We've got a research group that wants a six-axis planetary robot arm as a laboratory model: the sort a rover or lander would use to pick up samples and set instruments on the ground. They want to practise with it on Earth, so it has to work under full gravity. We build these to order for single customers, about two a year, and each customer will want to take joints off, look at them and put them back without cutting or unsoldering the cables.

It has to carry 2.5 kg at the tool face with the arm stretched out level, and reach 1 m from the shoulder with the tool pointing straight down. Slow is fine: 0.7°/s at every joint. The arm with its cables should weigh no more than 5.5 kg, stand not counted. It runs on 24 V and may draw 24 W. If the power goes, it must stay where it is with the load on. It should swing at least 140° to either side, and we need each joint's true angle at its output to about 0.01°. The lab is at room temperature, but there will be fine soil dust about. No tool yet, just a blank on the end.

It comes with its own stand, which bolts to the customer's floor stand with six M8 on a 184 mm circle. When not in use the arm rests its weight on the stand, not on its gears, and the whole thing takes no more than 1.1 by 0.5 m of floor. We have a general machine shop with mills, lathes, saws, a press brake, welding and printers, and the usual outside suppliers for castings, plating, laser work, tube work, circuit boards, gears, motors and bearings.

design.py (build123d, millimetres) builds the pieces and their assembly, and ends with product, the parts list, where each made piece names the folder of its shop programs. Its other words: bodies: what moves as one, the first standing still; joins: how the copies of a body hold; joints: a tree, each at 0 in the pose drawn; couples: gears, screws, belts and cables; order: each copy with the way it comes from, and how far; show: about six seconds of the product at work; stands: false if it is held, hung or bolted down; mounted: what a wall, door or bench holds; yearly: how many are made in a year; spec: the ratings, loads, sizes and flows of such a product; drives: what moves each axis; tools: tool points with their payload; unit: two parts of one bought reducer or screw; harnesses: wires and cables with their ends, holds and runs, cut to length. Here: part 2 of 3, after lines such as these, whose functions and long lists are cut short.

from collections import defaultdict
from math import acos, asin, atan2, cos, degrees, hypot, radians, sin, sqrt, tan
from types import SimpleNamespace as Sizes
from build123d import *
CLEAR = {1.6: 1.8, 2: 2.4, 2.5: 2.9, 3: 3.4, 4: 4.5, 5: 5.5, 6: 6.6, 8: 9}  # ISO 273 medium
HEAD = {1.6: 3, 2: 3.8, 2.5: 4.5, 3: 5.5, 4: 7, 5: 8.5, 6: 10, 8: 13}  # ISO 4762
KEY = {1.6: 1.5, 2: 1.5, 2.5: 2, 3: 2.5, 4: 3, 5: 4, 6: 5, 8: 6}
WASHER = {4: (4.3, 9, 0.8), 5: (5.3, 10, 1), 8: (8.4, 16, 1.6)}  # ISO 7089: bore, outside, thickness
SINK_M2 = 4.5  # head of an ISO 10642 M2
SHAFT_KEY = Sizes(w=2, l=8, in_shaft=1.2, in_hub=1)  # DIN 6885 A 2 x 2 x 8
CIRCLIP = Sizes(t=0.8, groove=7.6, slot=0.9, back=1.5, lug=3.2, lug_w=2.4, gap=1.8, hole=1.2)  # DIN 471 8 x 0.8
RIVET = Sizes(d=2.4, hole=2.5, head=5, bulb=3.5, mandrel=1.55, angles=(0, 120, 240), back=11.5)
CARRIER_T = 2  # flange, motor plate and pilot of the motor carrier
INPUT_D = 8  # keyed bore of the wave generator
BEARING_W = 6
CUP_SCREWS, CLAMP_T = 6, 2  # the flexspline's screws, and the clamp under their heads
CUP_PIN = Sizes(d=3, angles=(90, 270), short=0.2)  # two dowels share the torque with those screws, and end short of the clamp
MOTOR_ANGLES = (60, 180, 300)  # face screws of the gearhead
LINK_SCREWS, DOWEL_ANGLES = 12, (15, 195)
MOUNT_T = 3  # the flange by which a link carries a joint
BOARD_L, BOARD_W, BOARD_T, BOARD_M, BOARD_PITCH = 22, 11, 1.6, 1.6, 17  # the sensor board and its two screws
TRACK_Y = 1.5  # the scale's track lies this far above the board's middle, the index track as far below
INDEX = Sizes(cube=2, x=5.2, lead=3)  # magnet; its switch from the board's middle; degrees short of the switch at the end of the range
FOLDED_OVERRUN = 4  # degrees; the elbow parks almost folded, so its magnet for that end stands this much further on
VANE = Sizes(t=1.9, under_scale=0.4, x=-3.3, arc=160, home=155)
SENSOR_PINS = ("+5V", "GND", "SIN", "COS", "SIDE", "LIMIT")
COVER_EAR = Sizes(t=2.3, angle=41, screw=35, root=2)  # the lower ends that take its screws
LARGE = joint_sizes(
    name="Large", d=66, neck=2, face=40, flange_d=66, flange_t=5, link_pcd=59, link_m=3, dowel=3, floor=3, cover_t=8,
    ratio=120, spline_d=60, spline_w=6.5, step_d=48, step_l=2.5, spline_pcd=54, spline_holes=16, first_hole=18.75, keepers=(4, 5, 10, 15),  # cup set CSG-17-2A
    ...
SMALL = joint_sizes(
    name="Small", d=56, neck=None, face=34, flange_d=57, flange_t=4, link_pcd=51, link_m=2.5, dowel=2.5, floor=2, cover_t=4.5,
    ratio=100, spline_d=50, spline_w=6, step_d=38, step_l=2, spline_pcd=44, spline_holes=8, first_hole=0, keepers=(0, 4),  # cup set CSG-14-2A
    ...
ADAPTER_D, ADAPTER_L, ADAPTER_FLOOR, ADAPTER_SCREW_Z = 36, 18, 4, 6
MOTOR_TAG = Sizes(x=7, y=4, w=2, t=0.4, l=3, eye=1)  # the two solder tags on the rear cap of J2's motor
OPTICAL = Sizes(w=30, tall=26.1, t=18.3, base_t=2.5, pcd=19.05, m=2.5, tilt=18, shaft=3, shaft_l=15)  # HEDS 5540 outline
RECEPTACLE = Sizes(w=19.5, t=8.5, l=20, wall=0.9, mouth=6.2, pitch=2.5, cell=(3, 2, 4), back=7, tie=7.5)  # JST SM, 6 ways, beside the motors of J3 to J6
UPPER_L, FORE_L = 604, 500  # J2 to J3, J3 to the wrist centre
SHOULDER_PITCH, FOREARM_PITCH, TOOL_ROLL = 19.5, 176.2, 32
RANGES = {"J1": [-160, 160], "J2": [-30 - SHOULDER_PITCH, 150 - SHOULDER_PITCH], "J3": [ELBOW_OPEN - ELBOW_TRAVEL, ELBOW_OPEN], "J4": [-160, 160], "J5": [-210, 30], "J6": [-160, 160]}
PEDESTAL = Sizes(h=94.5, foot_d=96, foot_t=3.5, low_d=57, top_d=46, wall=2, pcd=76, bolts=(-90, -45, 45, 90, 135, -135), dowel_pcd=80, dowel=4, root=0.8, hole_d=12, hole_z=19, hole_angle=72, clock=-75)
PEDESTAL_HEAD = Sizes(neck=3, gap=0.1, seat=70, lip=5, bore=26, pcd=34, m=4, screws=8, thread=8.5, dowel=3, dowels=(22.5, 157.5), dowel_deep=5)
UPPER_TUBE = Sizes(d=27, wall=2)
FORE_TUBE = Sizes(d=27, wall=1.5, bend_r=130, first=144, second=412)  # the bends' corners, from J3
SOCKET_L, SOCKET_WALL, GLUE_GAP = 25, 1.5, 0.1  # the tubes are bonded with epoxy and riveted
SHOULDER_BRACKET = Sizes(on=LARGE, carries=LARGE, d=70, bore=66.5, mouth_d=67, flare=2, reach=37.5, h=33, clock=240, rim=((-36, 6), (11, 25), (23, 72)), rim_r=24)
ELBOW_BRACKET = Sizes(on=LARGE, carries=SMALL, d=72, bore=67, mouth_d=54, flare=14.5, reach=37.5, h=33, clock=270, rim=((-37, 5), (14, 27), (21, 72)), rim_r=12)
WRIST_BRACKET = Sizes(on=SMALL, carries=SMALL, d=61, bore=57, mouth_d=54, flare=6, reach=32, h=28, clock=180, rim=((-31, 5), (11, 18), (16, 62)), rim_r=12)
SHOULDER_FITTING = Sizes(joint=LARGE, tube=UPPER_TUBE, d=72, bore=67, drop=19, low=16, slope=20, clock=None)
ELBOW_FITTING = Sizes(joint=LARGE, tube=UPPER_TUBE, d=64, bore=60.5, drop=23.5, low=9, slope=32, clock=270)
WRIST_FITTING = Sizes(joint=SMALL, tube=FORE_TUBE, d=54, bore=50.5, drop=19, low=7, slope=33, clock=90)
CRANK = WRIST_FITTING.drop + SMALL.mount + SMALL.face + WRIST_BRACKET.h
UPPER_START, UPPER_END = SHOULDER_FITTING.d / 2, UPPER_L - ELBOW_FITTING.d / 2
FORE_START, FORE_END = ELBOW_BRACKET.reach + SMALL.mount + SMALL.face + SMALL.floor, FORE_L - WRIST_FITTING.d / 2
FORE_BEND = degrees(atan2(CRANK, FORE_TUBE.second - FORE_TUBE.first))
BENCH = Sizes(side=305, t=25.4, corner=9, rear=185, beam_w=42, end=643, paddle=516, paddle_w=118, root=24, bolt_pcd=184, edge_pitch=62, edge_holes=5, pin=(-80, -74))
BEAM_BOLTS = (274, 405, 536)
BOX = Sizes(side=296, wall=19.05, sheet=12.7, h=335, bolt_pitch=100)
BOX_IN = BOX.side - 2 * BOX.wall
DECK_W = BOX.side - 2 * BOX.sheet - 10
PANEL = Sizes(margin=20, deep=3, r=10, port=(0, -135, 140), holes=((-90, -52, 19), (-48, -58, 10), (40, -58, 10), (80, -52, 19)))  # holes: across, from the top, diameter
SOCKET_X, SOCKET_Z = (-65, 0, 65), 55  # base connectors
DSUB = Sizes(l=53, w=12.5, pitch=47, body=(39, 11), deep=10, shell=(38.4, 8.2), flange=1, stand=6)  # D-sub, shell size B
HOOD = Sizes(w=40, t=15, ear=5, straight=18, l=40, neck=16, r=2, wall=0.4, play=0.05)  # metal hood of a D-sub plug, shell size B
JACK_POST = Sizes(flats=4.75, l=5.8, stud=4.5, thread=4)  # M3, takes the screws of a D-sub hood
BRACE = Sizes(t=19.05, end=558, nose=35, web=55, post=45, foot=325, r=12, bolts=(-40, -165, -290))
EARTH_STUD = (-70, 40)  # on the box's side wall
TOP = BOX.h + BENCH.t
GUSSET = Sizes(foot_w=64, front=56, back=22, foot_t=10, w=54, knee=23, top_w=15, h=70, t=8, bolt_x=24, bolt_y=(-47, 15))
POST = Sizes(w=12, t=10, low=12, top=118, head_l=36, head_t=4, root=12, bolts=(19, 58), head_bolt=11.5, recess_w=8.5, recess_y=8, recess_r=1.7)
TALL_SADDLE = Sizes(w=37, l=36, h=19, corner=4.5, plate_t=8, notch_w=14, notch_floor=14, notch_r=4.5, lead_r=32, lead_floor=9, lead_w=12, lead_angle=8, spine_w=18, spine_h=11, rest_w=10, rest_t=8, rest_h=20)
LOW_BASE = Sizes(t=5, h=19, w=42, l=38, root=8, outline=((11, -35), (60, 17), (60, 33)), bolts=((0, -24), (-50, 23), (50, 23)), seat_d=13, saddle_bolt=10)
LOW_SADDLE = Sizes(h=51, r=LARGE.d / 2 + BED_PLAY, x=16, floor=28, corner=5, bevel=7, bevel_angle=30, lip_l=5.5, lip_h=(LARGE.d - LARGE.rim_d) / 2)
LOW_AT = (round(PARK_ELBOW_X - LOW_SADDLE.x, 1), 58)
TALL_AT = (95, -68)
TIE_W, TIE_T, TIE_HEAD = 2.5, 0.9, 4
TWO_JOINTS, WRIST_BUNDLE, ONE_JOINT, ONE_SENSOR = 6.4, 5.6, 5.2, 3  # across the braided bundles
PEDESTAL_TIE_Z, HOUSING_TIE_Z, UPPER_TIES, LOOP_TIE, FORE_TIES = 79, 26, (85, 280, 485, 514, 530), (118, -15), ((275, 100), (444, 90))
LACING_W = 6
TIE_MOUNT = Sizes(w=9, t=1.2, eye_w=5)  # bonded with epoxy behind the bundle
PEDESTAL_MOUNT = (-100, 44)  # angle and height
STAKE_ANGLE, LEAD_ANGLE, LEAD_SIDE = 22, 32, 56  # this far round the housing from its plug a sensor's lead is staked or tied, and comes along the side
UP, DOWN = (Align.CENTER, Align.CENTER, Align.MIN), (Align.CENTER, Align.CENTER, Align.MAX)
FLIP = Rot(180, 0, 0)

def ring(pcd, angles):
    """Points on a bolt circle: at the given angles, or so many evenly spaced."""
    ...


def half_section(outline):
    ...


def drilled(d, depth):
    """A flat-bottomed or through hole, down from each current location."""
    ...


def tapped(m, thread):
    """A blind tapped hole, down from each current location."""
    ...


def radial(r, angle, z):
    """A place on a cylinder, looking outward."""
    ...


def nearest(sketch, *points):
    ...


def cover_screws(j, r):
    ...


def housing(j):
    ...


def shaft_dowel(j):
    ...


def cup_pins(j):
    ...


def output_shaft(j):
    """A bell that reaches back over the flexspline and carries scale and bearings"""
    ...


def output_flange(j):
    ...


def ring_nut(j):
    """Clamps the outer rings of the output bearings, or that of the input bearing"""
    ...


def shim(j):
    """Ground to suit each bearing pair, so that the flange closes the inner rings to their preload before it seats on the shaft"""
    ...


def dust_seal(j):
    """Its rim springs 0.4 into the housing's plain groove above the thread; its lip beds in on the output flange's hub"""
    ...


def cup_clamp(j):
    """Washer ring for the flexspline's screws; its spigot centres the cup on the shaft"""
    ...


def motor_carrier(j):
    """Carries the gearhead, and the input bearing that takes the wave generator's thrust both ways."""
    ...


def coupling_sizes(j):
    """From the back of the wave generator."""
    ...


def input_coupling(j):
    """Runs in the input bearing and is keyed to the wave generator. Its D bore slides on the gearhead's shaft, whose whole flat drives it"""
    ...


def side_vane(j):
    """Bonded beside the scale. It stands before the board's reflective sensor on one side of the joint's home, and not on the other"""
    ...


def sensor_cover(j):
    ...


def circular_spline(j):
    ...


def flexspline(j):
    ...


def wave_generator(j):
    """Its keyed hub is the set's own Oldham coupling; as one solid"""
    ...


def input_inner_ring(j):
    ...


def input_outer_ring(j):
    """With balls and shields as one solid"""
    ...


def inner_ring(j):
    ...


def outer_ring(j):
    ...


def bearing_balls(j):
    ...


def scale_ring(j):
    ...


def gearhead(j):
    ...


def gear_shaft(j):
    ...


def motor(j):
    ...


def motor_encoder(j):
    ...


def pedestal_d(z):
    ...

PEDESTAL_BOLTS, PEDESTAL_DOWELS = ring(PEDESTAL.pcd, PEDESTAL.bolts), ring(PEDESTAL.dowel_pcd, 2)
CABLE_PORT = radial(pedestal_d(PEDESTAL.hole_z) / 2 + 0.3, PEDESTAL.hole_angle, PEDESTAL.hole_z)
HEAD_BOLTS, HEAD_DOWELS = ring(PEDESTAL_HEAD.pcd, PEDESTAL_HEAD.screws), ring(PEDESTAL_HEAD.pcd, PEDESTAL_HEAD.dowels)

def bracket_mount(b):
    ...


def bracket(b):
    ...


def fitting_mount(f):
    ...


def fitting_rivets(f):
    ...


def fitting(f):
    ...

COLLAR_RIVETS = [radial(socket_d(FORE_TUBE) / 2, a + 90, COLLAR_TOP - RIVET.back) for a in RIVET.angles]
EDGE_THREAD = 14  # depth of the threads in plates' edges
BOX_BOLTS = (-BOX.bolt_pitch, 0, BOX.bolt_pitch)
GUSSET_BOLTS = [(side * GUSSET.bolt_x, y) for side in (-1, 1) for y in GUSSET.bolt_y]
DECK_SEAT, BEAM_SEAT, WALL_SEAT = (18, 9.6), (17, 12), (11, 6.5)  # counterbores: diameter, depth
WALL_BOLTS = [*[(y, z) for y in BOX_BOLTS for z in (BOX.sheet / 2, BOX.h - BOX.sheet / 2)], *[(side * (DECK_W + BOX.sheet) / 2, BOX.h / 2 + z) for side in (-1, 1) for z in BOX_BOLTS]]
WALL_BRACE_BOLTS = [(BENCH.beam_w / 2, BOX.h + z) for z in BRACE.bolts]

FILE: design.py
def make_box_wall():
    with BuildPart() as part:
        Box(BOX.side, BOX.h, BOX.wall, align=(Align.CENTER, Align.MIN, Align.MAX))
        with Locations(*WALL_BOLTS):
            CounterBoreHole(CLEAR[6] / 2, WALL_SEAT[0] / 2, WALL_SEAT[1])
        with Locations(*WALL_BRACE_BOLTS):
            Hole(CLEAR[6] / 2)
        with Locations(EARTH_STUD):
            tapped(4, 12)
    return part.part


SHEET_EDGE_HOLES = [Rot(0, 0, side) * Pos(BOX_IN / 2, y, -BOX.sheet / 2) * Rot(0, 90, 0) for side in (0, 180) for y in BOX_BOLTS]


def make_box_deck():
    """Top and bottom of the box; the lower one is bolted to the floor stand"""
    with BuildPart() as part:
        Box(BOX_IN, DECK_W, BOX.sheet, align=DOWN)
        Hole(PANEL.port[2] / 2)
        with PolarLocations(BENCH.bolt_pcd / 2, 6):
            Hole(4)
        with Locations(*SHEET_EDGE_HOLES):
            tapped(6, EDGE_THREAD)
    return part.part


def make_box_panel():
    with BuildPart() as part:
        Box(BOX_IN, BOX.h, BOX.sheet, align=DOWN)
        with BuildSketch():
            RectangleRounded(BOX_IN - 2 * PANEL.margin, BOX.h - 2 * PANEL.margin, PANEL.r)
        extrude(amount=-PANEL.deep, mode=Mode.SUBTRACT)
        for x, y, d in (PANEL.port, *PANEL.holes):
            with Locations((x, BOX.h / 2 + y)):
                Hole(d / 2)
        sockets = [(x, SOCKET_Z - BOX.h / 2) for x in SOCKET_X]
        with BuildSketch():
            with Locations(*sockets):
                RectangleRounded(DSUB.body[0] + 1, DSUB.body[1] + 0.5, 3.5)
        extrude(amount=-BOX.sheet, mode=Mode.SUBTRACT)
        with Locations(*sockets), PolarLocations(DSUB.pitch / 2, 2):
            Hole(1.5)
        with Locations(*SHEET_EDGE_HOLES):
            tapped(6, EDGE_THREAD)
    return part.part


# ---------------------------------------------------------------- cradles
def gusset_web():
    g = GUSSET
    return [(-g.w / 2, 0), (g.w / 2, 0), (g.w / 2, g.knee), (g.top_w / 2, g.h), (-g.top_w / 2, g.h), (-g.w / 2, g.knee)]


def make_cradle_gusset():
    g = GUSSET
    with BuildPart() as part:
        with Locations((0, -g.front, 0)):
            Box(g.foot_w, g.front + g.back, g.foot_t, align=(Align.CENTER, Align.MIN, Align.MIN))
        with BuildSketch(Plane.XZ):
            Polygon(*gusset_web(), align=None)
        extrude(amount=-g.t)
        with Locations((0, 0, g.foot_t)), Locations(*GUSSET_BOLTS):
            drilled(CLEAR[4], g.foot_t)
            drilled(HEAD[4] + 1, 4)
        with Locations(Plane.XZ), Locations(*[(0, z) for z in POST.bolts]):
            drilled(CLEAR[4], g.t)
    return part.part


def make_cradle_post():
    p, neck = POST, POST.top - POST.head_t
    with BuildPart() as part:
        with BuildSketch(Plane.YZ) as side:
            with Locations((0, p.top)):
                Rectangle(p.t, p.top - p.low, align=(Align.CENTER, Align.MAX))
                Rectangle(p.head_l, p.head_t, align=(Align.CENTER, Align.MAX))
            fillet(nearest(side, (-p.t / 2, neck), (p.t / 2, neck)), p.root)
        extrude(amount=p.w / 2, both=True)
        for face in (Plane.XZ, Plane.XZ.rotated((0, 0, 180))):  # room for the heads of the saddle's screws
            with BuildSketch(face.offset(p.recess_y)), Locations((0, neck - p.root / 2)):
                RectangleRounded(p.recess_w, p.root, p.recess_r)
            extrude(amount=p.root, mode=Mode.SUBTRACT)
        with Locations(Plane.XZ), Locations(*[(0, z) for z in p.bolts]):
            Hole(2)
        with Locations((0, 0, p.top)), PolarLocations(p.head_bolt, 2, 90):
            drilled(CLEAR[3], p.head_t)
    return part.part


def mirrored(side):
    """A symmetric outline from the corners of its right side."""
    with BuildSketch() as sketch:
        Polygon(*side, *[(-x, y) for x, y in side[::-1]], align=None)
    return sketch.sketch


def tall_plate_outline():
    s = TALL_SADDLE
    with BuildSketch() as sketch:
        add(mirrored([(s.w / 2, 0), (s.w / 2, s.h - s.corner), (s.w / 2 - s.corner, s.h), (s.notch_w / 2, s.notch_floor)]))
        fillet(nearest(sketch, (-s.notch_w / 2, s.notch_floor), (s.notch_w / 2, s.notch_floor)), s.notch_r)
    return sketch.sketch


def tall_rest_outline():
    s = TALL_SADDLE
    return mirrored([(s.spine_w / 2, 0), (s.spine_w / 2, s.spine_h), (s.rest_w / 2, s.rest_h)])


def make_tall_saddle():
    """The housing of J6 lies on the rest at the back. The flat plate in front takes the neck of a tool in its straight-sided notch, when one is fitted."""
    s, front = TALL_SADDLE, Plane.XZ.offset(TALL_SADDLE.l / 2)
    with BuildPart() as part:
        Box(s.spine_w, s.l, s.spine_h, align=UP)
        extrude(front * tall_plate_outline(), amount=-s.plate_t)
        extrude(front.offset(-s.l) * tall_rest_outline(), amount=s.rest_t)
        with Locations(front), Locations((0, s.lead_floor + s.lead_r)):  # a faint lead-in for the tool's collar
            Cone(s.lead_r - s.lead_w, s.lead_r, s.lead_w * tan(radians(s.lead_angle)), align=DOWN, mode=Mode.SUBTRACT)
        with Locations(Rot(180, 0, 0)), PolarLocations(POST.head_bolt, 2, 90):
            tapped(3, 7)
    return part.part


def low_base_outline():
    return mirrored(LOW_BASE.outline)


def make_low_cradle_base():
    b = LOW_BASE
    with BuildPart() as part:
        with BuildSketch(Plane.XZ) as front:
            Rectangle(2 * b.outline[1][0] + 2, b.t, align=(Align.CENTER, Align.MIN))
            Rectangle(b.w, b.h, align=(Align.CENTER, Align.MIN))
            fillet(nearest(front, (-b.w / 2, b.t), (b.w / 2, b.t)), b.root)
        extrude(amount=b.l, both=True)
        extrude(low_base_outline(), amount=b.h, mode=Mode.INTERSECT)
        with Locations((0, -b.l, b.t), (0, b.l, b.t)):
            Box(2 * b.w, b.l, b.h, align=UP, mode=Mode.SUBTRACT)
        with Locations((0, 0, b.h)), Locations(*b.bolts):
            CounterBoreHole(CLEAR[5] / 2, b.seat_d / 2, b.h - b.t)
        with Locations(Rot(180, 0, 0)), PolarLocations(b.saddle_bolt, 2, 90):
            CounterBoreHole(CLEAR[4] / 2, HEAD[4] / 2 + 0.5, 9)
    return part.part


LOW_BED = (LOW_SADDLE.x, LOW_SADDLE.floor + LOW_SADDLE.r)


def low_lip_outline():
    s = LOW_SADDLE
    with BuildSketch() as sketch:
        Rectangle(LOW_BASE.w, s.h + s.lip_h, align=(Align.CENTER, Align.MIN))
        with Locations(LOW_BED):
            Circle(s.r - s.lip_h, mode=Mode.SUBTRACT)
    return sketch.sketch


def low_bed_outline():
    s, half = LOW_SADDLE, LOW_BASE.w / 2
    with BuildSketch() as sketch:
        Rectangle(LOW_BASE.w, s.h, align=(Align.CENTER, Align.MIN))
        with Locations(LOW_BED):
            Circle(s.r, mode=Mode.SUBTRACT)
        Polygon((half, s.floor - s.corner), (half, s.floor + s.corner), (half - 2 * s.corner, s.floor + s.corner), align=None, mode=Mode.SUBTRACT)
    return sketch.sketch


def make_low_saddle():
    """The housing of J3 lies in the bed. The lip at the back stands in the housing's neck, and runs out in a cusp past the bed's chamfer."""
    s, end = LOW_SADDLE, LOW_BASE.l / 2
    with BuildPart() as part:
        extrude(low_bed_outline(), amount=end, both=True)
        extrude(Plane.XY.offset(-end) * low_lip_outline(), amount=s.lip_l)
        with Locations((*LOW_BED, end)):
            Cone(s.r, s.r + s.bevel, s.bevel * tan(radians(s.bevel_angle)), align=DOWN, mode=Mode.SUBTRACT)
        with Locations(Plane.XZ):
            with Locations((0, -LOW_BASE.bolts[0][1])):  # a flute over the base's front screw
                drilled(LOW_BASE.seat_d, s.h)
            with PolarLocations(LOW_BASE.saddle_bolt, 2, 90):
                tapped(4, 12)
    return part.part


# ---------------------------------------------------------------- fasteners and fittings
def cap_screw(m, length):
    with BuildPart() as part:
        revolve(half_section([(0, -length), (m, -length, 0.12 * m), (m, 0), (HEAD[m], 0), (HEAD[m], m, 0.1 * m), (0, m)]), Axis.Z)
        with BuildSketch(Plane.XY.offset(m)):
            RegularPolygon(KEY[m] / 2, 6, major_radius=False)
        extrude(amount=-0.55 * m, mode=Mode.SUBTRACT)
    return part.part


def sunk_screw(length):
    with BuildPart() as part:
        revolve(half_section([(0, -length), (2, -length, 0.2), (2, 1 - SINK_M2 / 2), (SINK_M2, 0), (0, 0)]), Axis.Z)
        with BuildSketch():
            RegularPolygon(0.65, 6, major_radius=False)
        extrude(amount=-0.9, mode=Mode.SUBTRACT)
    return part.part


def set_screw(length):
    with BuildPart() as part:
        revolve(half_section([(0, -length), (3, -length, 0.4), (3, 0), (0, 0)]), Axis.Z)
        with BuildSketch():
            RegularPolygon(0.75, 6, major_radius=False)
        extrude(amount=-1.6, mode=Mode.SUBTRACT)
    return part.part


def washer(m):
    bore, outside, t = WASHER[m]
    with BuildPart() as part:
        Cylinder(outside / 2, t, align=UP)
        Hole(bore / 2)
    return part.part


def dowel(d, length):
    with BuildPart() as part:
        Cylinder(d / 2, length, align=UP)
        chamfer(part.edges().filter_by(GeomType.CIRCLE), 0.1 * d)
    return part.part


def make_parallel_key():
    with BuildPart() as part:
        with BuildSketch():
            SlotOverall(SHAFT_KEY.l, SHAFT_KEY.w)
        extrude(amount=SHAFT_KEY.w)
        chamfer(part.edges().filter_by(Plane.XY), 0.2)
    return part.part


def make_circlip():
    c, r = CIRCLIP, CIRCLIP.groove / 2
    across = (c.gap + c.lug_w) / 2
    with BuildPart() as part:
        with BuildSketch():
            with Locations((0, 0.2 * c.back)):  # the ring thins toward its lugs
                Circle(r + 0.8 * c.back)
            with Locations((0, -0.6 * r)):
                Rectangle(c.gap + 2 * c.lug_w, r + c.lug, align=(Align.CENTER, Align.MAX))
            Circle(r + c.lug, mode=Mode.INTERSECT)
            Circle(r, mode=Mode.SUBTRACT)
            Rectangle(c.gap, r + 2 * c.lug, align=(Align.CENTER, Align.MAX), mode=Mode.SUBTRACT)
            with Locations((0, -sqrt((r + c.lug - c.hole) ** 2 - across ** 2))), GridLocations(2 * across, 0, 2, 1):
                Circle(c.hole / 2, mode=Mode.SUBTRACT)
        extrude(amount=c.t)
    return part.part


def blind_rivet(tube):
    """As set through a socket and its tube."""
    r, back = RIVET, -SOCKET_WALL - tube.wall - 0.1
    with BuildPart() as part:
        revolve(half_section([(0, 0.3), (r.mandrel, 0.3), (r.mandrel, 1), (r.bulb, 0.8), (r.head, 0.35), (r.head, 0), (r.d, 0), (r.d, back), (r.bulb, back - 0.4), (r.d, back - r.d), (0, back - r.d)]), Axis.Z)
    return part.part


def make_grommet():
    with BuildPart() as part:
        revolve(half_section([(8, 2, 0.4), (16, 2, 0.8), (16, 0), (PEDESTAL.hole_d, 0), (PEDESTAL.hole_d, -3), (16, -3, 0.8), (16, -5, 0.8), (8, -5, 0.4)]), Axis.Z)
    return part.part


# What a tie goes round, and its eyes: angle, bundle, bundles side by side, tilt from the axis.
TIES = {"Pedestal tie": (pedestal_d(PEDESTAL_TIE_Z - TIE_W / 2), ((-15, WRIST_BUNDLE, 1, -48), (180, TWO_JOINTS, 2, 80), (95, ONE_SENSOR, 1, -70))),
        "Upper tube tie": (UPPER_TUBE.d, ((0, TWO_JOINTS, 2, 0),)),
        "Forearm tie": (FORE_TUBE.d, ((0, TWO_JOINTS, 1, 0),)),
        "Forearm loop tie": (FORE_TUBE.d, ((0, TWO_JOINTS, 2, 0),)),
        "Shoulder motor tie": (LARGE.motor_d, ((0, ONE_JOINT, 1, -75),)),
        "Elbow gearhead tie": (LARGE.gear_d, ((0, ONE_JOINT, 1, 80),)),
        "Elbow motor tie": (SMALL.motor_d, ((0, ONE_JOINT, 1, 0),)),
        "Wrist motor tie": (SMALL.gear_d, ((0, ONE_JOINT, 1, 90),)),
        "Wrist groove tie": (SMALL.spline_d, ((0, WRIST_BUNDLE, 1, 60),)),
        "Wrist housing tie": (SMALL.d, ((0, ONE_SENSOR, 1, 90),))}
# Where a tie is closed, and the tails that are left on it: turn from the way round, lean away from the piece, length
TAIL_W, STUBS = 1.6, ((0, 35, 4), (180, 35, 4))
KNOTS = {"Pedestal tie": (-80, ((75, 40, 17), (-38, 15, 15))), "Upper tube tie": (150, STUBS), "Forearm tie": (-85, STUBS)}


def tie_eyes(name):
    d, eyes = TIES[name]
    d = SMALL.d if d == SMALL.spline_d else d  # from a groove the eye stands out past the housing
    return [Rot(0, 0, angle) * Pos((d + bundle) / 2 + TIE_T + 0.1, 0) * Rot(tilt, 0, 0) for angle, bundle, _, tilt in eyes]


def cable_tie(name):
    """One tie round the piece, and a short one through it round each bundle; as one solid"""
    d, eyes = TIES[name]
    knot, tails = KNOTS.get(name, (70, ()))
    with BuildPart() as part:
        Cylinder(d / 2 + TIE_T, TIE_W)
        for place, (angle, bundle, count, _) in zip(tie_eyes(name), eyes):
            with Locations(Rot(0, 0, angle)):
                Box(place.position.length - bundle / 2 - 0.3, 2 * TIE_T, 2 * TIE_T, align=(Align.MIN, Align.CENTER, Align.CENTER))
            with BuildSketch(Plane(place)):
                RectangleRounded(bundle + 2 * TIE_T, count * bundle + 2 * TIE_T, bundle / 2 + TIE_T - 0.1)
                RectangleRounded(bundle, count * bundle, bundle / 2 - 0.1, mode=Mode.SUBTRACT)
            extrude(amount=TIE_W / 2, both=True)
        with PolarLocations((d + TIE_HEAD) / 2 - 0.2, 1, knot):
            Box(TIE_HEAD - 0.5, TIE_HEAD, TIE_W + 0.4)
            for turn, lean, length in tails:
                with Locations(Rot(turn, 0, 0) * Rot(0, 0, -lean)):
                    Box(TIE_T, length, TAIL_W, align=(Align.CENTER, Align.MIN, Align.CENTER))
        Hole(d / 2)
    return part.part


# What a tie mount is bonded to: its diameter at each height from the mount; then the bundle, and its tilt from the axis.
MOUNTS = {"Pedestal tie mount": (lambda z: pedestal_d(PEDESTAL_MOUNT[1] + z), WRIST_BUNDLE, 58), "Elbow tie mount": (lambda z: LARGE.d, TWO_JOINTS, 90)}


def mount_eye(name):
    d, bundle, tilt = MOUNTS[name]
    return Pos((d(0) + bundle) / 2 + TIE_MOUNT.t + TIE_T / 2, 0) * Rot(tilt, 0, 0)


def tie_mount(name):
    """A pliant pad, and the tie through it; as one solid"""
    d, bundle, _ = MOUNTS[name]
    half, over = TIE_MOUNT.w / 2, 2 * TIE_MOUNT.t
    arc = degrees(2 * TIE_MOUNT.w / d(0))
    with BuildPart() as part:
        revolve(Rot(0, 0, -arc / 2) * half_section([(d(-half), -half), (d(-half) + over, -half), (d(half) + over, half), (d(half), half)]), Axis.Z, arc)
        with BuildSketch(Plane(mount_eye(name))):
            Circle(bundle / 2 + TIE_T)
            Circle(bundle / 2, mode=Mode.SUBTRACT)
        extrude(amount=TIE_MOUNT.eye_w / 2, both=True)
    return part.part


def socket_tie(j):
    """Straps the ribbon socket to the motor; once it is cut and the ribbon is unplugged, the joint comes out through its pilot."""
    r, out = j.motor_d / 2, j.motor_d / 2 + RECEPTACLE.t
    with BuildPart() as part:
        with BuildSketch(mode=Mode.PRIVATE) as held:
            x, y = ring(j.motor_d, [degrees(atan2(RECEPTACLE.w / 2, out) + acos(r / hypot(RECEPTACLE.w / 2, out)))])[0]
            Circle(r)
            Polygon((x, -y), (out, -RECEPTACLE.w / 2), (out, RECEPTACLE.w / 2), (x, y), align=None)
        with BuildSketch():
            offset(held.sketch, TIE_T)
            add(held.sketch, mode=Mode.SUBTRACT)
        extrude(amount=TIE_W / 2, both=True)
        with Locations((-r - TIE_HEAD / 2, 0)):
            Box(TIE_HEAD - 0.5, TIE_HEAD, TIE_W + 0.4)
    return part.part


def make_base_connector():
    with BuildPart() as part:
        with BuildSketch():
            RectangleRounded(DSUB.l, DSUB.w, 1)
        extrude(amount=DSUB.flange)
        with BuildSketch():
            RectangleRounded(*DSUB.body, 3.5)
        extrude(amount=-DSUB.deep)
        with BuildSketch(Plane.XY.offset(DSUB.flange), Plane.XY.offset(-DSUB.deep - DSUB.stand)) as shell:
            Trapezoid(*DSUB.shell, 80)
            fillet(shell.vertices(), 2)
        extrude(amount=DSUB.stand)
        with PolarLocations(DSUB.pitch / 2, 2):
            Hole(1.6)
    return part.part


def make_base_plug():
    """A harness ends in this plug. Its ears are screwed to the jack posts, and its hood clamps the braid; as one solid"""
    h, mouth = HOOD, DSUB.stand - JACK_POST.l + HOOD.play
    with BuildPart() as part:
        extrude(Plane.XZ * mirrored([(h.w / 2, 0), (h.w / 2, h.straight), (h.neck / 2, h.l)]), amount=h.t / 2, both=True)
        fillet(part.edges().filter_by_position(Axis.Z, 1, h.l), h.r)
        with BuildSketch():
            RectangleRounded(DSUB.l, h.t, h.r)
        extrude(amount=h.ear)
        with BuildSketch(Plane.XY.offset(mouth), mode=Mode.PRIVATE) as shell:
            Trapezoid(*DSUB.shell, 80)
            fillet(shell.vertices(), 2)
        for grow, mode in ((h.play + h.wall, Mode.ADD), (h.play, Mode.SUBTRACT)):
            with BuildSketch(Plane.XY.offset(mouth)):
                offset(shell.sketch_local, grow)
            extrude(amount=h.wall - DSUB.stand, mode=mode)
        with PolarLocations(DSUB.pitch / 2, 2):
            Hole(CLEAR[3] / 2)
    return part.part


def make_jack_post():
    p = JACK_POST
    with BuildPart() as part:
        with BuildSketch():
            RegularPolygon(p.flats / 2, 6, major_radius=False, rotation=30)
        extrude(amount=p.l)
        Cylinder(1.5, p.stud, align=DOWN)
        with Locations((0, 0, p.l)):
            drilled(3, p.thread)
    return part.part


# ---------------------------------------------------------------- one function a piece
def make_large_housing(): return housing(LARGE)
def make_large_output_shaft(): return output_shaft(LARGE)
def make_large_output_flange(): return output_flange(LARGE)
def make_large_ring_nut(): return ring_nut(LARGE)
def make_large_shim(): return shim(LARGE)
def make_large_dust_seal(): return dust_seal(LARGE)
def make_large_cup_clamp(): return cup_clamp(LARGE)
def make_large_motor_carrier(): return motor_carrier(LARGE)
def make_large_input_coupling(): return input_coupling(LARGE)
def make_large_input_ring_nut(): return ring_nut(LARGE.input)
def make_large_input_inner_ring(): return input_inner_ring(LARGE)
def make_large_input_outer_ring(): return input_outer_ring(LARGE)
def make_large_sensor_cover(): return sensor_cover(LARGE)
def make_large_circular_spline(): return circular_spline(LARGE)
def make_large_flexspline(): return flexspline(LARGE)
def make_large_wave_generator(): return wave_generator(LARGE)
def make_large_inner_ring(): return inner_ring(LARGE)
def make_large_outer_ring(): return outer_ring(LARGE)
def make_large_bearing_balls(): return bearing_balls(LARGE)
def make_large_scale_ring(): return scale_ring(LARGE)
def make_large_gearhead(): return gearhead(LARGE)
def make_large_gear_shaft(): return gear_shaft(LARGE)
def make_large_motor(): return motor(LARGE)
def make_large_motor_encoder(): return motor_encoder(LARGE)
def make_large_side_vane(): return side_vane(LARGE)
def make_large_socket_tie(): return socket_tie(LARGE)
def make_small_housing(): return housing(SMALL)
def make_small_output_shaft(): return output_shaft(SMALL)
def make_small_output_flange(): return output_flange(SMALL)
def make_small_ring_nut(): return ring_nut(SMALL)
def make_small_shim(): return shim(SMALL)
def make_small_dust_seal(): return dust_seal(SMALL)
def make_small_cup_clamp(): return cup_clamp(SMALL)
def make_small_motor_carrier(): return motor_carrier(SMALL)
def make_small_input_coupling(): return input_coupling(SMALL)
def make_small_input_ring_nut(): return ring_nut(SMALL.input)
def make_small_input_inner_ring(): return input_inner_ring(SMALL)
def make_small_input_outer_ring(): return input_outer_ring(SMALL)
def make_small_sensor_cover(): return sensor_cover(SMALL)
def make_small_circular_spline(): return circular_spline(SMALL)
def make_small_flexspline(): return flexspline(SMALL)
def make_small_wave_generator(): return wave_generator(SMALL)
def make_small_inner_ring(): return inner_ring(SMALL)
def make_small_outer_ring(): return outer_ring(SMALL)
def make_small_bearing_balls(): return bearing_balls(SMALL)
def make_small_scale_ring(): return scale_ring(SMALL)
def make_small_gearhead(): return gearhead(SMALL)
def make_small_gear_shaft(): return gear_shaft(SMALL)
def make_small_motor(): return motor(SMALL)
def make_small_motor_encoder(): return motor_encoder(SMALL)
def make_small_side_vane(): return side_vane(SMALL)
def make_small_socket_tie(): return socket_tie(SMALL)
def make_shoulder_bracket(): return bracket(SHOULDER_BRACKET)
def make_elbow_bracket(): return bracket(ELBOW_BRACKET)
def make_wrist_bracket(): return bracket(WRIST_BRACKET)
def make_shoulder_fitting(): return fitting(SHOULDER_FITTING)
def make_elbow_fitting(): return fitting(ELBOW_FITTING)
def make_wrist_fitting(): return fitting(WRIST_FITTING)
def make_upper_tube_rivet(): return blind_rivet(UPPER_TUBE)
def make_forearm_tube_rivet(): return blind_rivet(FORE_TUBE)
def make_pedestal_tie(): return cable_tie("Pedestal tie")
def make_upper_tube_tie(): return cable_tie("Upper tube tie")
def make_forearm_tie(): return cable_tie("Forearm tie")
def make_forearm_loop_tie(): return cable_tie("Forearm loop tie")
def make_shoulder_motor_tie(): return cable_tie("Shoulder motor tie")
def make_elbow_gearhead_tie(): return cable_tie("Elbow gearhead tie")
def make_elbow_motor_tie(): return cable_tie("Elbow motor tie")
def make_wrist_motor_tie(): return cable_tie("Wrist motor tie")
def make_wrist_groove_tie(): return cable_tie("Wrist groove tie")
def make_wrist_housing_tie(): return cable_tie("Wrist housing tie")
def make_pedestal_tie_mount(): return tie_mount("Pedestal tie mount")
def make_elbow_tie_mount(): return tie_mount("Elbow tie mount")


# ---------------------------------------------------------------- frames, from the bench outward
def joint_frames(label, j, mount, turn, on, moves, role, sense=1):
    """A joint on the flange at mount: its fixed frame, its output's frame, and the face that the next link sits on."""
    fixed = mount * Pos(0, 0, j.mount)
    out = fixed * Rot(0, 0, turn)
    return Sizes(label=label, j=j, fixed=fixed, out=out, face=out * Pos(0, 0, j.face), on=on, moves=moves, name=f"{label} {role}", sense=sense)


DESK = Pos(0, 0, TOP)
J1 = joint_frames("J1", LARGE, DESK * Pos(0, 0, PEDESTAL.h) * Rot(0, 0, PEDESTAL.clock), 90 - PEDESTAL.clock, "base", "shoulder", "shoulder yaw")

J2 = joint_frames("J2", LARGE, J1.face * bracket_mount(SHOULDER_BRACKET), 270 - SHOULDER_BRACKET.clock - SHOULDER_PITCH, "shoulder", "upper arm", "shoulder pitch", -1)
UPPER = J2.face * Pos(0, 0, SHOULDER_FITTING.drop)  # on J2, x along the upper tube
ELBOW = UPPER * Pos(UPPER_L, 0, -ELBOW_FITTING.drop) * Rot(0, 0, 180)
J3 = joint_frames("J3", LARGE, ELBOW * fitting_mount(ELBOW_FITTING), FOREARM_PITCH - SHOULDER_PITCH - 180 - ELBOW_FITTING.clock, "upper arm", "elbow", "elbow pitch")
J4 = joint_frames("J4", SMALL, J3.face * bracket_mount(ELBOW_BRACKET), 0, "elbow", "forearm", "forearm roll")
FORE = J4.face * Pos(0, 0, SMALL.floor - FORE_START) * Rot(0, -90, 0)  # on J3, x to the wrist centre, z along the crank
WRIST = FORE * Pos(FORE_L, 0, CRANK - WRIST_FITTING.drop) * Rot(0, 0, 180)
J5 = joint_frames("J5", SMALL, WRIST * fitting_mount(WRIST_FITTING), 180, "forearm", "wrist", "wrist pitch")
J6 = joint_frames("J6", SMALL, J5.face * bracket_mount(WRIST_BRACKET), TOOL_ROLL, "wrist", "tool", "tool roll")
JOINTS = (J1, J2, J3, J4, J5, J6)
ADAPTER = J2.fixed * Pos(0, 0, LARGE.motor_end) * Rot(0, 0, 180 - SHOULDER_BRACKET.clock - OPTICAL.tilt)

# ---------------------------------------------------------------- copies, in the order of assembly
PLACES, BODIES, JOINS, ORDER = defaultdict(list), defaultdict(list), [], []


def point(frame, x=0, y=0, z=0):
    return [round(v, 4) for v in (frame * Pos(x, y, z)).position]


def way(frame, x=0, y=0, z=0):
    return [round(v, 7) for v in ((frame * Pos(x, y, z)).position - frame.position).normalized()]


def copy(piece, place, body):
    PLACES[piece].append(place)
    BODIES[body].append(f"{piece}-{len(PLACES[piece])}")
    return BODIES[body][-1]


def put(names, frame, side=1, travel=60):
    """A step: these come along the frame's z axis."""
    return {"put": [names] if isinstance(names, str) else names, "from": way(frame, z=side), "travel": travel}


def fit(piece, place, body, side=1, travel=60, at=((0, 0),)):
    """Copies of a piece at the points at of a plane, and the step that brings them."""
    return put([copy(piece, place * Pos(*p), body) for p in at], place, side, travel)


def screws(m, length, place, body, at=((0, 0),), travel=None):
    return fit(f"Screw M{m}x{length}", place, body, 1, travel or length + 40, at)


def sideways(step, frame, lift):
    """The copies of a step come one by one from the side, where something overhangs them, and then along the frame's z axis."""
    steps = []
    for name in step["put"]:
        piece, number = name.rsplit("-", 1)
        x, y, _ = (frame.inverse() * PLACES[piece][int(number) - 1]).position
        steps.append({"put": [name], "path": [[lift * v for v in step["from"]], [40 * v for v in way(frame, x, y)]]})
    return steps


def group(name, *steps):
    ORDER.append({"group": name, "steps": [{"put": steps[0]["put"]}, *steps[1:]]})
    return "@" + name


def joined(step, other, how):
    JOINS.extend([name, other, how] for name in step["put"])
    return step


def index_marks(joint):
    """Each of the two magnets comes up to its own switch as the joint reaches one end of its range; neither passes under the scale's sensor."""
    j = joint.j
    short = degrees(atan2(INDEX.x, j.flat)) + INDEX.lead
    first, last = RANGES[joint.label]
    if joint is J3:
        last += FOLDED_OVERRUN
    low, high = sorted(joint.sense * limit for limit in (first, last))
    return [joint.fixed * radial(j.scale_seat / 2, angle, j.sensor_z - TRACK_Y) for angle in (short - low, -short - high)]


def vane_place(joint):
    """The vane's first edge comes under its sensor at the joint's home."""
    j = joint.j
    home = min(joint.sense * limit for limit in RANGES[joint.label]) + VANE.home
    return joint.fixed * Rot(0, 0, degrees(asin(2 * VANE.x / j.scale_d)) - home) * Pos(0, 0, j.scale_z - VANE.t)


def spline_screws(joint, length, back, angles, travel):
    """From behind, through motor carrier and circular spline into the housing."""
    return screws(3, length, joint.fixed * Pos(0, 0, -back) * FLIP, joint.on, ring(joint.j.spline_pcd, [-a for a in angles]), travel)


def build_joint(joint):
    """One joint, built aside and run in before it goes on the arm."""
    j, fixed, out, on, moves, spins = joint.j, joint.fixed, joint.out, joint.on, joint.moves, f"{joint.label} input"

    def part(piece, frame, body, z=0):
        return copy(f"{j.name} {piece}", frame * Pos(0, 0, z), body)

    joint.housing, shaft, flange = part("housing", fixed, on), part("output shaft", out, moves), part("output flange", out, moves)
    carrier, joint.gearhead, joint.shaft = part("motor carrier", fixed, on), part("gearhead", fixed, on, j.motor_z), part("gear shaft", fixed, spins, j.motor_z)
    brake = [part("brake", fixed, on, j.brake_z)] if j.brake_l else []
    joint.motor = part("motor", fixed, on, j.brake_z - j.brake_l)
    joint.encoder = copy("Motor rear shaft", ADAPTER, on) if joint is J2 else part("motor encoder", fixed, on, j.motor_end)
    joint.tags = [copy("Motor tag", ADAPTER * Pos(MOTOR_TAG.x, side * MOTOR_TAG.y), on) for side in (-1, 1) if joint is J2]
    joint.wave, joint.cup, scale = part("wave generator", fixed, spins), part("flexspline", out, moves), part("scale ring", out, moves, j.scale_z)
    joint.board_at = fixed * radial(j.flat, 0, j.sensor_z) * Rot(0, 0, 90)
    joint.board = copy("Sensor board", joint.board_at, on)
    spindle = group(f"{joint.label} spindle",
                    put(shaft, out),
                    joined(put(scale, out, -1), shaft, "glue"),
                    joined(fit(f"{j.name} side vane", vane_place(joint), moves, -1), scale, "glue"),
                    *[joined(fit("Index magnet", mark, moves, travel=20), scale, "glue") for mark in index_marks(joint)],  # south pole outward
                    joined(fit(f"Dowel {j.dowel}x8", out * Pos(0, 0, j.shaft_top - 5), moves, at=shaft_dowel(j)), shaft, "press"),
                    joined(fit(f"Dowel {CUP_PIN.d}x8", out * Pos(0, 0, j.cup_l - j.boss_t + CUP_PIN.short), moves, -1, at=cup_pins(j)), shaft, "press"),
                    *[put([part("inner ring", out, moves, z), part("bearing balls", fixed, on, z), part("outer ring", fixed, on, z)], out) for z in (j.bearing_z, j.bearing_z + BEARING_W)])
    quill = group(f"{joint.label} input shaft",
                  put(part("input coupling", fixed, spins, j.hub_z), fixed),
                  put([part("input inner ring", fixed, spins, j.input.z), part("input outer ring", fixed, on, j.input.z)], fixed),
                  fit("Parallel key", fixed * radial(INPUT_D / 2 - SHAFT_KEY.in_shaft, 0, j.hub_z + coupling_sizes(j).key), spins, travel=20))
    drive = group(f"{joint.label} drive",
                  put(carrier, fixed),
                  put([joint.gearhead, joint.shaft, *brake, joint.motor, joint.encoder, *joint.tags], fixed, -1),
                  fit("Sunk screw M2x6", fixed * Pos(0, 0, j.motor_z + CARRIER_T), on, at=ring(j.gear_pcd, MOTOR_ANGLES)),
                  put(quill, fixed),
                  put(part("input ring nut", fixed, on, j.hub_z), fixed),
                  put(joint.wave, fixed),
                  fit("Circlip", fixed * Pos(0, 0, j.hub_z + j.hub_l), spins, travel=20))
    clamp = out * Pos(0, 0, j.cup_l - j.cup_stack)
    return group(joint.label,
                 put(joint.housing, fixed),
                 put(spindle, fixed),
                 put(part("ring nut", fixed, on, j.nut_z), fixed),
                 joined(put(part("dust seal", fixed, on, j.seal_z), fixed), joint.housing, "snap"),
                 put(part("shim", out, moves, j.nut_z), fixed),
                 put(flange, fixed),
                 screws(j.shaft_m, 2 * j.shaft_m + 4, out * Pos(0, 0, j.face - j.shaft_m - 0.3), moves, ring(j.shaft_pcd, j.shaft_screws)),
                 joined(fit(f"Dowel {j.dowel}x8", out * Pos(0, 0, j.flange_z), moves, at=ring(j.link_pcd, DOWEL_ANGLES)), flange, "press"),
                 put([joint.cup, part("circular spline", fixed, on)], fixed, -1),
                 fit(f"{j.name} cup clamp", clamp, moves, -1),
                 screws(j.cup_m, 2 * j.cup_m + 2, clamp * FLIP, moves, ring(j.cup_pcd, CUP_SCREWS)),
                 put(drive, fixed, -1),
                 spline_screws(joint, 12, j.mount, j.keeper_angles, 100))


def close_sensor(joint):
    """The board is screwed to its flat and plugged. The cover doesn't touch it, and comes off without loss of the calibration."""
    j, seat = joint.j, joint.board_at
    cover = copy(f"{j.name} sensor cover", joint.fixed * Pos(0, 0, j.sensor_z), joint.on)
    return [put(joint.board, seat, travel=20), screws(BOARD_M, 4, seat * Pos(0, 0, BOARD_T), joint.on, ring(BOARD_PITCH, 2), 20), put(cover, seat, travel=20),
            *[fit("Sunk screw M2x6", joint.fixed * place, joint.on, travel=20) for place in cover_screws(j, j.d / 2 + COVER_EAR.t)]]


def mount_socket(joint):
    """The receptacle comes with its harness, and is tied to the side of the motor."""
    j, out = joint.j, (joint.j.motor_d + RECEPTACLE.t) / 2
    joint.socket_at = joint.fixed * Rot(0, 0, -90 if joint is J5 else 0) * Pos(out, 0, j.motor_end + RECEPTACLE.back)
    joint.socket = copy("Ribbon socket", joint.socket_at, joint.on)
    strap = {"put": [copy(f"{j.name} socket tie", joint.socket_at * Pos(-out, 0, RECEPTACLE.tie), joint.on)], "in_place": "tied"}
    return [put(joint.socket, joint.socket_at, -1), joined(joined(strap, joint.motor, "tie"), joint.socket, "tie")]


def mount_joint(joint):
    """The joint goes motor first into the link that carries it, and is screwed from behind with a straight torque driver."""
    j = joint.j
    steps = [put(build_joint(joint), joint.fixed, travel=130)]
    held = spline_screws(joint, 16, j.mount + MOUNT_T, j.mount_angles, 80)
    if joint is J2:  # the two lowest are let in behind the bracket's back wall
        low = [held["put"].pop(j.mount_angles.index(j.hole_angles[k])) for k in (6, 3)]
        steps += [{"put": [name], "path": [[0, -40, 0], [side * 15, 0, 60]]} for name, side in zip(low, (-1, 1))]
    return [*steps, held]


def mount_link(link, joint):
    """A link goes on a joint's output. The screw next to a bracket's flange takes a ball-end driver, through the open back."""
    j = joint.j
    held = screws(j.link_m, j.floor + j.flange_t, joint.face * Pos(0, 0, j.floor), joint.moves, ring(j.link_pcd, LINK_SCREWS), 25)
    return [put(link, joint.face), *(sideways(held, joint.face, 8) if joint is J4 else [held])]


def bonded_link(name, piece, place, ends):
    """A tube with its two end pieces: (piece, place, side of the tube, rivets)."""
    steps = [fit(piece, place, name)]
    for end, frame, side, rivets in ends:
        steps.append(joined({"put": [copy(end, frame, name)], "from": way(place, x=side), "travel": 40}, f"{piece}-1", "glue"))
        steps += [fit(f"{piece} rivet", frame * rivet, name, travel=20) for rivet in rivets]
    return group(name, *steps)


WALLS = [Rot(0, 0, side) * Plane.YZ.offset(BOX.side / 2).location for side in (0, 180)]
PANELS = [Rot(0, 0, side) * Pos(0, -DECK_W / 2 - BOX.sheet, BOX.h / 2) * Rot(90, 0, 0) for side in (0, 180)]
SOCKETS = [PANELS[0] * Pos(x, SOCKET_Z - BOX.h / 2, -PANEL.deep) for x in SOCKET_X]
TALL, LOW = DESK * Pos(*TALL_AT), DESK * Pos(*LOW_AT)
POST_AT = TALL * Pos(0, -POST.t / 2)
SADDLE_BOLTS = (90, 270)

ORDER.append({"put": [copy("Box deck", Pos(0, 0, BOX.sheet), "base")]})
ORDER += [fit("Box wall", wall, "base") for wall in WALLS]
front_panel = group("front panel",
                    fit("Box panel", PANELS[0], "base"),
                    *[fit("Base connector", socket, "base") for socket in SOCKETS],
                    *[fit("Jack post", socket * face, "base", at=ring(DSUB.pitch, 2)) for socket in SOCKETS for face in (Pos(0, 0, DSUB.flange), Pos(0, 0, PANEL.deep - BOX.sheet) * FLIP)])
ORDER += [put(front_panel, PANELS[0]), fit("Box panel", PANELS[1], "base")]
ORDER += [{"put": [copy("Brace", Pos(BOX.side / 2, (BENCH.beam_w + BRACE.t) / 2, BOX.h) * Rot(90, 0, 0), "base")], "from": [1, 0, 0], "travel": 40},
          screws(6, 30, WALLS[0] * Pos(0, 0, -BOX.wall) * FLIP, "base", [(y, -z) for y, z in WALL_BRACE_BOLTS]),
          fit("Box deck", Pos(0, 0, BOX.h), "base"),
          *[screws(6, 25, wall * Pos(0, 0, -WALL_SEAT[1]), "base", WALL_BOLTS) for wall in WALLS],
          fit("Bench plate", DESK, "base"),
          fit("Washer M8", DESK * Pos(0, 0, -DECK_SEAT[1]), "base", at=ring(BENCH.bolt_pcd, 6)),
          screws(8, 30, DESK * Pos(0, 0, WASHER[8][2] - DECK_SEAT[1]), "base", ring(BENCH.bolt_pcd, 6)),
          screws(8, 25, DESK * Pos(0, BENCH.beam_w / 2, -BEAM_SEAT[1]), "base", [(x, 0) for x in BEAM_BOLTS]),
          joined(fit("Dowel 4x12", DESK * Pos(0, 0, -7.5), "base", at=[*PEDESTAL_DOWELS, BENCH.pin]), "Bench plate-1", "press"),
          fit("Washer M4", WALLS[0], "base", at=[EARTH_STUD]),
          BOX_EARTH := screws(4, 10, WALLS[0] * Pos(0, 0, WASHER[4][2]), "base", [EARTH_STUD])]
tall_cradle = group("tall cradle",
                    fit("Cradle post", POST_AT, "base"),
                    fit("Tall saddle", POST_AT * Pos(0, 0, POST.top), "base"),
                    screws(3, 10, POST_AT * Pos(0, 0, POST.top - POST.head_t) * FLIP, "base", ring(2 * POST.head_bolt, SADDLE_BOLTS)),
                    {"put": [copy("Cradle gusset", TALL, "base")], "from": [0, 1, 0], "travel": 60},
                    screws(4, 16, TALL * Pos(0, GUSSET.t) * Rot(-90, 0, 0), "base", [(0, -z) for z in POST.bolts]))
ORDER += [put(tall_cradle, DESK), screws(4, 12, TALL * Pos(0, 0, GUSSET.foot_t - 4), "base", GUSSET_BOLTS)]
low_cradle = group("low cradle",
                   fit("Low cradle base", LOW, "base"),
                   put(copy("Low saddle", LOW * Pos(0, 0, LOW_BASE.h) * Rot(90, 0, 0), "base"), LOW),
                   screws(4, 20, LOW * Pos(0, 0, 9) * FLIP, "base", ring(2 * LOW_BASE.saddle_bolt, SADDLE_BOLTS)))
ORDER += [put(low_cradle, DESK),
          fit("Washer M5", LOW * Pos(0, 0, LOW_BASE.t), "base", at=LOW_BASE.bolts),
          screws(5, 16, LOW * Pos(0, 0, LOW_BASE.t + WASHER[5][2]), "base", LOW_BASE.bolts)]
HEAD_SEAT = DESK * Pos(0, 0, PEDESTAL_HEAD.seat)
column_head = group("column head",
                    fit("Pedestal head", DESK, "base"),
                    joined(fit(f"Dowel {PEDESTAL_HEAD.dowel}x8", HEAD_SEAT * Pos(0, 0, PEDESTAL_HEAD.dowel_deep - 8), "base", -1, at=HEAD_DOWELS), "Pedestal head-1", "press"),
                    *mount_joint(J1))
column = group("column",
               fit("Pedestal", DESK, "base"),
               fit("Grommet", DESK * CABLE_PORT, "base"),
               put(column_head, DESK, travel=130),
               screws(PEDESTAL_HEAD.m, 12, HEAD_SEAT * Pos(0, 0, -PEDESTAL_HEAD.lip) * FLIP, "base", HEAD_BOLTS, 90))  # straight up through the open foot
FOOT_SCREWS = screws(4, 12, DESK * Pos(0, 0, PEDESTAL.foot_t + WASHER[4][2]), "base", PEDESTAL_BOLTS)
ORDER += [put(column, DESK), fit("Washer M4", DESK * Pos(0, 0, PEDESTAL.foot_t), "base", at=PEDESTAL_BOLTS), FOOT_SCREWS]
ORDER += mount_link(copy("Shoulder bracket", J1.face, "shoulder"), J1)
ORDER += mount_joint(J2)
ORDER += [fit("Encoder adapter", ADAPTER, "shoulder", -1),
          fit("Set screw M3x6", ADAPTER * radial(LARGE.motor_d / 2 + 6, -90, ADAPTER_SCREW_Z), "shoulder"),
          fit("Optical encoder base", ADAPTER * Pos(0, 0, -ADAPTER_FLOOR), "shoulder", -1),
          screws(OPTICAL.m, 6, ADAPTER * Pos(0, 0, -ADAPTER_FLOOR - OPTICAL.base_t) * FLIP, "shoulder", ring(OPTICAL.pcd, (90, 270))),
          joined(fit("Optical encoder", ADAPTER * Pos(0, 0, -ADAPTER_FLOOR), "shoulder", -1), "Optical encoder base-1", "snap")]
ORDER += mount_link(bonded_link("upper arm", "Upper tube", UPPER * Pos(UPPER_START, 0),
                                [("Shoulder fitting", J2.face, -1, fitting_rivets(SHOULDER_FITTING)), ("Elbow fitting", ELBOW, 1, fitting_rivets(ELBOW_FITTING))]), J2)
ORDER += mount_joint(J3)
ORDER += mount_link(copy("Elbow bracket", J3.face, "elbow"), J3)
ORDER += mount_joint(J4)
ORDER += mount_link(bonded_link("forearm", "Forearm tube", FORE * Pos(FORE_START, 0),
                                [("Forearm collar", J4.face, -1, COLLAR_RIVETS), ("Wrist fitting", WRIST, 1, fitting_rivets(WRIST_FITTING))]), J4)
ORDER += mount_joint(J5)
ORDER += mount_link(copy("Wrist bracket", J5.face, "wrist"), J5)
ORDER += mount_joint(J6)
ORDER += mount_link(copy("End disc", J6.face, "tool"), J6)
PLUGS = [socket * Pos(0, 0, DSUB.flange + JACK_POST.l) for socket in SOCKETS]
ORDER += [step for plug in PLUGS for step in (fit("Base plug", plug, "base"), screws(3, 8, plug * Pos(0, 0, HOOD.ear), "base", ring(DSUB.pitch, 2)))]
ORDER += [step for joint in JOINTS[2:] for step in mount_socket(joint)]


# ---------------------------------------------------------------- wiring
# The controller stands in a cabinet of its own and is plugged to the three base connectors from inside the box.
# 24 V supply, fused at 1 A: six PWM drives on each joint's M+ and M-, limited to 0.23 A (J1 to J3) and 0.06 A (J4 to J6), since a stall would break the gears.
# At 28 mN m/A, 0.23 A gives 6.4 mN m; brake and friction take 1.8, and the rest gives 70 N m through 44,340 to 1 at 34 %.
# 5 V supply, fused at 0.8 A: six motor encoders (A and B to counter inputs) and six output sensors (SIN, COS and SIDE to analogue inputs, LIMIT to a digital one; the last two with pull-ups).
# After a lost count, SIDE tells each joint at rest which way its home lies, and the vane's edge then names the scale's pole. Home is 5 degrees from parked for J1, J4 and J6,
# 5 degrees below level for J2, 15 degrees short of straight for J3 and 35 degrees from straight for J5. J3 goes first and so frees the wrist, then J4 to J6, J2 and J1.
# The latching stop button on the cabinet cuts the 24 V, shorts the motors and leaves the 5 V on.
# J1 to J3 have passive brakes, which need no wire: 1.5 mN m at the motor holds 66 N m at the joint, and the payload at full reach asks 50 N m of J2.
# The friction of their own gearing holds J4 to J6, of which the payload asks under 3 N m.
# The shoulder harness reaches J1 and J2, the elbow harness J3 and J4, the wrist harness J5 and J6. Each braid is clamped in its base plug's metal hood.
# In the braid each joint has one PTFE cable. Its outer jacket ends at the split, and a jacketed group of twisted pairs goes on unbroken to each plug
MOTOR_PINS = (("M+", "red", None), ("+5V", "orange", 0.06), ("A", "violet", 0.01), ("B", "blue", 0.01), ("GND", "grey", 0.06), ("M-", "black", None))  # None: the drive's limit
CABLE_D = {12: 2.9, 6: 2.4, 4: 1.9, 2: 1.5}  # by its cores
SENSOR_COLOURS = ("red", "black", "white", "blue", "yellow", "violet")
OPTICAL_PINS = {"GND": 1, "A": 3, "+5V": 4, "B": 5}  # HEDS 5540
BRAID, TAPE, LACED = "brown braid", "white tape", "white ties"
TRUNKS = ((50, 0), (57, 0), (53.5, 6))  # where each harness crosses the bench's front: along it, and on top of the others
SPLIT_BACK = 35  # the outer jackets end this far short of a tie
BLANKED = (25, 13, 1)  # the contact that each base plug lacks, and that is stopped up in its socket


def on_desk(*points):
    return [point(DESK, *p) for p in points]


def run(*via, cover=BRAID):
    return {"via": list(via), "cover": cover} if cover else list(via)


def tie(piece, place, on, body):
    """Closes a tie round a copy, once the harnesses are laid; gives a hold for each bundle."""
    name = copy(piece, place, body)
    ORDER.append(joined({"put": [name], "in_place": "tied"}, on, "tie"))
    return [{"by": name, "at": point(place * eye, y=bundle * (k - (count - 1) / 2)), "along": way(place * eye, z=1)}
            for eye, (_, bundle, count, _) in zip(tie_eyes(piece), TIES[piece][1]) for k in range(count)]


def mounted_tie(piece, place, on, body):
    """Bonds a tie mount to a round piece; gives its hold."""
    name, eye = copy(piece, place, body), place * mount_eye(piece)
    ORDER.append(joined({"put": [name], "from": way(place, x=1), "travel": 20}, on, "glue"))
    return {"by": name, "at": point(eye), "along": way(eye, z=1)}


def staked(on, frame, d, bundle, angle, z, tilt=-90):
    """A bundle that lies on a round piece, in a bead of staking compound; its tilt is from the axis."""
    place = frame * Rot(0, 0, angle) * Pos((d + bundle) / 2 + 0.3, 0, z) * Rot(tilt, 0, 0)
    return {"by": "glue", "on": on, "at": point(place), "along": way(place, z=1)}


def lead_stake(joint, side):
    """Holds a large joint's sensor lead flat on the housing, 20 from its plug."""
    return staked(joint.housing, joint.fixed, LARGE.d, ONE_SENSOR, side * STAKE_ANGLE, HOUSING_TIE_Z + 1.5)


def housing_tie(joint, side):
    """Holds a small joint's sensor lead flat on the housing, 23 from its plug."""
    return tie("Wrist housing tie", joint.fixed * Pos(0, 0, HOUSING_TIE_Z) * Rot(0, 0, side * LEAD_ANGLE), joint.housing, joint.on)[0]


def round_joint(joint, *places):
    """Points by radius, angle and height in a joint's frame."""
    return [point(joint.fixed * Rot(0, 0, angle), r, 0, z) for r, angle, z in places]


def lead_holds(joint, side):
    return {f"{joint.label} side": staked(joint.housing, joint.fixed, SMALL.d, ONE_SENSOR, side * LEAD_SIDE, 4, 0), joint.label: housing_tie(joint, side)}


def sensor_lead(joint, side):
    """From its stake the lead lies flat on the housing all the way to the plug, so that nothing which turns with the output can catch it."""
    r, label = (SMALL.d + ONE_SENSOR) / 2 + 1, joint.label
    return [run(f"{label} side", 31, *round_joint(joint, (r, side * (LEAD_SIDE - 5), HOUSING_TIE_Z - 5)), label), run(label, 23, f"{label} sensor", cover=None)]


def loose(body, at, along):
    """Where a bundle branches, or a cover ends."""
    return {"at": at, "along": along, "body": body}


def taped(body, start, end, name="tape"):
    along = [b - a for a, b in zip(start, end)]
    return {f"{name} 1": loose(body, start, along), f"{name} 2": loose(body, end, along)}


def laced(name, at, along):
    """A few turns of white lacing tape, where the shoulder's loop stands still."""
    half = Vector(along).normalized() * LACING_W / 2
    return taped("base", *on_desk(Vector(at) - half, Vector(at) + half), name)


def lacing(name):
    return run(f"{name} 1", LACING_W + 0.1, f"{name} 2", cover=TAPE)


def base_end(k):
    return {"on": f"Base connector-{k + 1}", "drawn": f"Base plug-{k + 1}", "by": "D-sub 25", "at": point(PLUGS[k], z=HOOD.l), "out": way(PLUGS[k], z=1), "row": way(PLUGS[k], x=1),
            "keyed": f"contact {BLANKED[k]} blanked"}


def inline(joint, side, mates):
    """One half of the latching pair between the harness and the lead of J1's or J2's motor."""
    place, ways = INLINES[joint.label]
    return {"by": f"JST SM {ways}", "at": point(place), "out": way(place, x=side), "row": way(place, y=1), "mates": mates, "body": joint.on}


def joint_ends(joint):
    ends = {f"{joint.label} sensor": {"board": joint.board, "ref": "J1", "out": way(joint.fixed, z=1), "after": joint.board}}
    if joint.label in INLINES:
        motor = inline(joint, 1, f"{joint.label} motor lead.plug")
    else:
        motor = {"on": joint.motor, "drawn": joint.socket, "by": "JST SM 6", "at": point(joint.socket_at, z=RECEPTACLE.l), "out": way(joint.socket_at, z=1), "row": way(joint.socket_at, y=1)}
    if joint is J2:
        ends["J2 encoder"] = {"on": "Optical encoder-1", "by": "SL 5", "at": point(ADAPTER, OPTICAL.tall, 0, -ADAPTER_FLOOR - OPTICAL.t / 2), "out": way(ADAPTER, x=1), "row": way(ADAPTER, y=1)}
    return {f"{joint.label} motor": motor, **ends}


def cable(start, end, cores):
    return {"kind": f"{len(cores)}xAWG28 PTFE robot cable, brown", "d": CABLE_D[len(cores)], "from": start, "to": end, "cores": cores}


def harness(name, k, split, holds, runs):
    """Two joints, twelve cores each, from one base connector."""
    pair, trunks, tails, contacts = JOINTS[2 * k:2 * k + 2], defaultdict(list), defaultdict(list), (str(n) for n in range(1, 26) if n != BLANKED[k])
    for joint in pair:
        cores = []
        for pin, (net, colour, amps) in enumerate(MOTOR_PINS, 1):
            end, pin = (f"{joint.label} motor", pin) if joint is not J2 else ("J2 encoder", OPTICAL_PINS[net]) if net in OPTICAL_PINS else ("J2 motor", min(pin, 2))
            cores.append((f"{joint.label} motor {net}", "", end, pin, colour, amps or joint.j.amps))
        cores += [(f"{joint.label} {net}", f">{net}", f"{joint.label} sensor", pin, colour, 0.025) for pin, (net, colour) in enumerate(zip(SENSOR_PINS, SENSOR_COLOURS), 1)]
        for (net, on_board, end, pin, colour, amps), contact in zip(cores, contacts):
            trunks[joint.label].append([net, contact, contact, colour, amps])
            tails[end].append([net + on_board, contact, str(pin), colour, amps])
    return {"name": name, "after": J6.socket, "ends": {"base": base_end(k), "split": {"by": "strip", **split}, **joint_ends(pair[0]), **joint_ends(pair[1])},
            "holds": {**trunk_band(k), "pedestal": PEDESTAL_HOLDS[k], **holds}, "runs": runs,
            "cables": [*[cable("base", "split", cores) for cores in trunks.values()], *[cable("split", end, cores) for end, cores in tails.items()]]}


def trunk_band(k):
    """The three trunks are bound together in front of the box; two ties as a band on each"""
    x, z = TRUNKS[k]
    return taped("base", *on_desk((x + 16.5, -175.5 - z, -65), (x + 16, -174 - z, -55)), "band")


def trunk(k, below, above, *via, to="pedestal"):
    """From a base connector up over the bench's front edge to the pedestal."""
    x, z = TRUNKS[k]
    return [run("base", below, [SOCKET_X[k], -225, SOCKET_Z + 10], [x + 20, -195 - z, 170], *on_desk((x + 18, -180 - z, -95)), "band 1"),
            run("band 1", 10.2, "band 2", cover=TAPE),
            run("band 2", above, *on_desk((x + 15, -171 - z, -35), (x + 10, -158 - z, 6 + z), (x + 7, -105, 22 + z), (x, -62, 36 + z), *via), to)]


def shoulder_tape(y, z):
    """The two bundles of the upper arm are taped where they come over J2."""
    return taped("upper arm", *on_desk((27, y - 11, z), (54, y - 1, z)), "shoulder")


def upper_runs(split=False):
    """From the tape over J2 along the upper tube, from tie to tie."""
    via = [v for k in range(1, len(UPPER_TIES)) for v in (UPPER_TIES[k] - UPPER_TIES[k - 1] + 0.3, f"upper {k + 1}")]
    if split:
        via[2:3] = [via[2] - SPLIT_BACK, "split", SPLIT_BACK + 0.1]
    return [run("shoulder 1", 28.9, "shoulder 2", cover=TAPE), run("shoulder 2", 21.4, "upper 1", *via)]


def fore_tie(piece, x, angle):
    """The bundle goes over from the top of the forearm to its back."""
    t = FORE_TUBE
    slant = FORE_BEND if t.first < x < t.second else 0
    axis = FORE * Pos(x, 0, CRANK * min(max((x - t.first) / (t.second - t.first), 0), 1)) * Rot(0, -slant, 0)
    return tie(piece, axis * Rot(angle, 0, 0) * Rot(0, 90, 0), "Forearm tube-1", "forearm")


def ribbon(joint, length, angle=180, way_round=()):
    """The motor's own flat lead, looped to the socket beside it; it leaves the encoder at the angle."""
    j, frame = joint.j, joint.socket_at
    start = joint.fixed * Rot(0, 0, angle) * Pos(4, 0, j.motor_end - j.encoder_l)
    loop = {"via": ["motor", length, *round_joint(joint, *way_round), "plug"], "dressed": True} if way_round else ["motor", length, point(start, -(j.motor_d + RECEPTACLE.t) / 4 - 2, 0, -12), "plug"]
    return {"name": f"{joint.label} motor lead",
            "ends": {"motor": {"on": joint.encoder, "by": "lead", "at": point(start), "out": way(start, z=-1), "row": way(start, y=-1)},
                     "plug": {"on": joint.socket, "by": "JST SM 6", "at": point(frame), "out": way(frame, z=-1), "row": way(frame, y=1)}},
            "runs": [loop],
            "cables": [{"kind": "ribbon 6-way, grey", "from": "motor", "to": "plug", "amps": j.amps}]}


RIBBON_ANGLE, RIBBON_LOOP = 135, ((4, -70.5), (11, -70.5), (10, -33), (17, -33), (21, -56), (17, -74), (0, -74))  # radius and height
BEHIND = DESK * Rot(0, 0, PEDESTAL.hole_angle)
# The first motor's plug lies behind the pedestal, the second's on the encoder's adapter: place and ways
INLINES = {"J1": (BEHIND * Pos(76, 0, 8), 6), "J2": (ADAPTER * Pos(ADAPTER_D / 2 + 4, 0, 8) * Rot(0, 0, 90) * Rot(90, 0, 0), 2)}
PEDESTAL_HOLDS = tie("Pedestal tie", DESK * Pos(0, 0, PEDESTAL_TIE_Z), "Pedestal-1", "base")
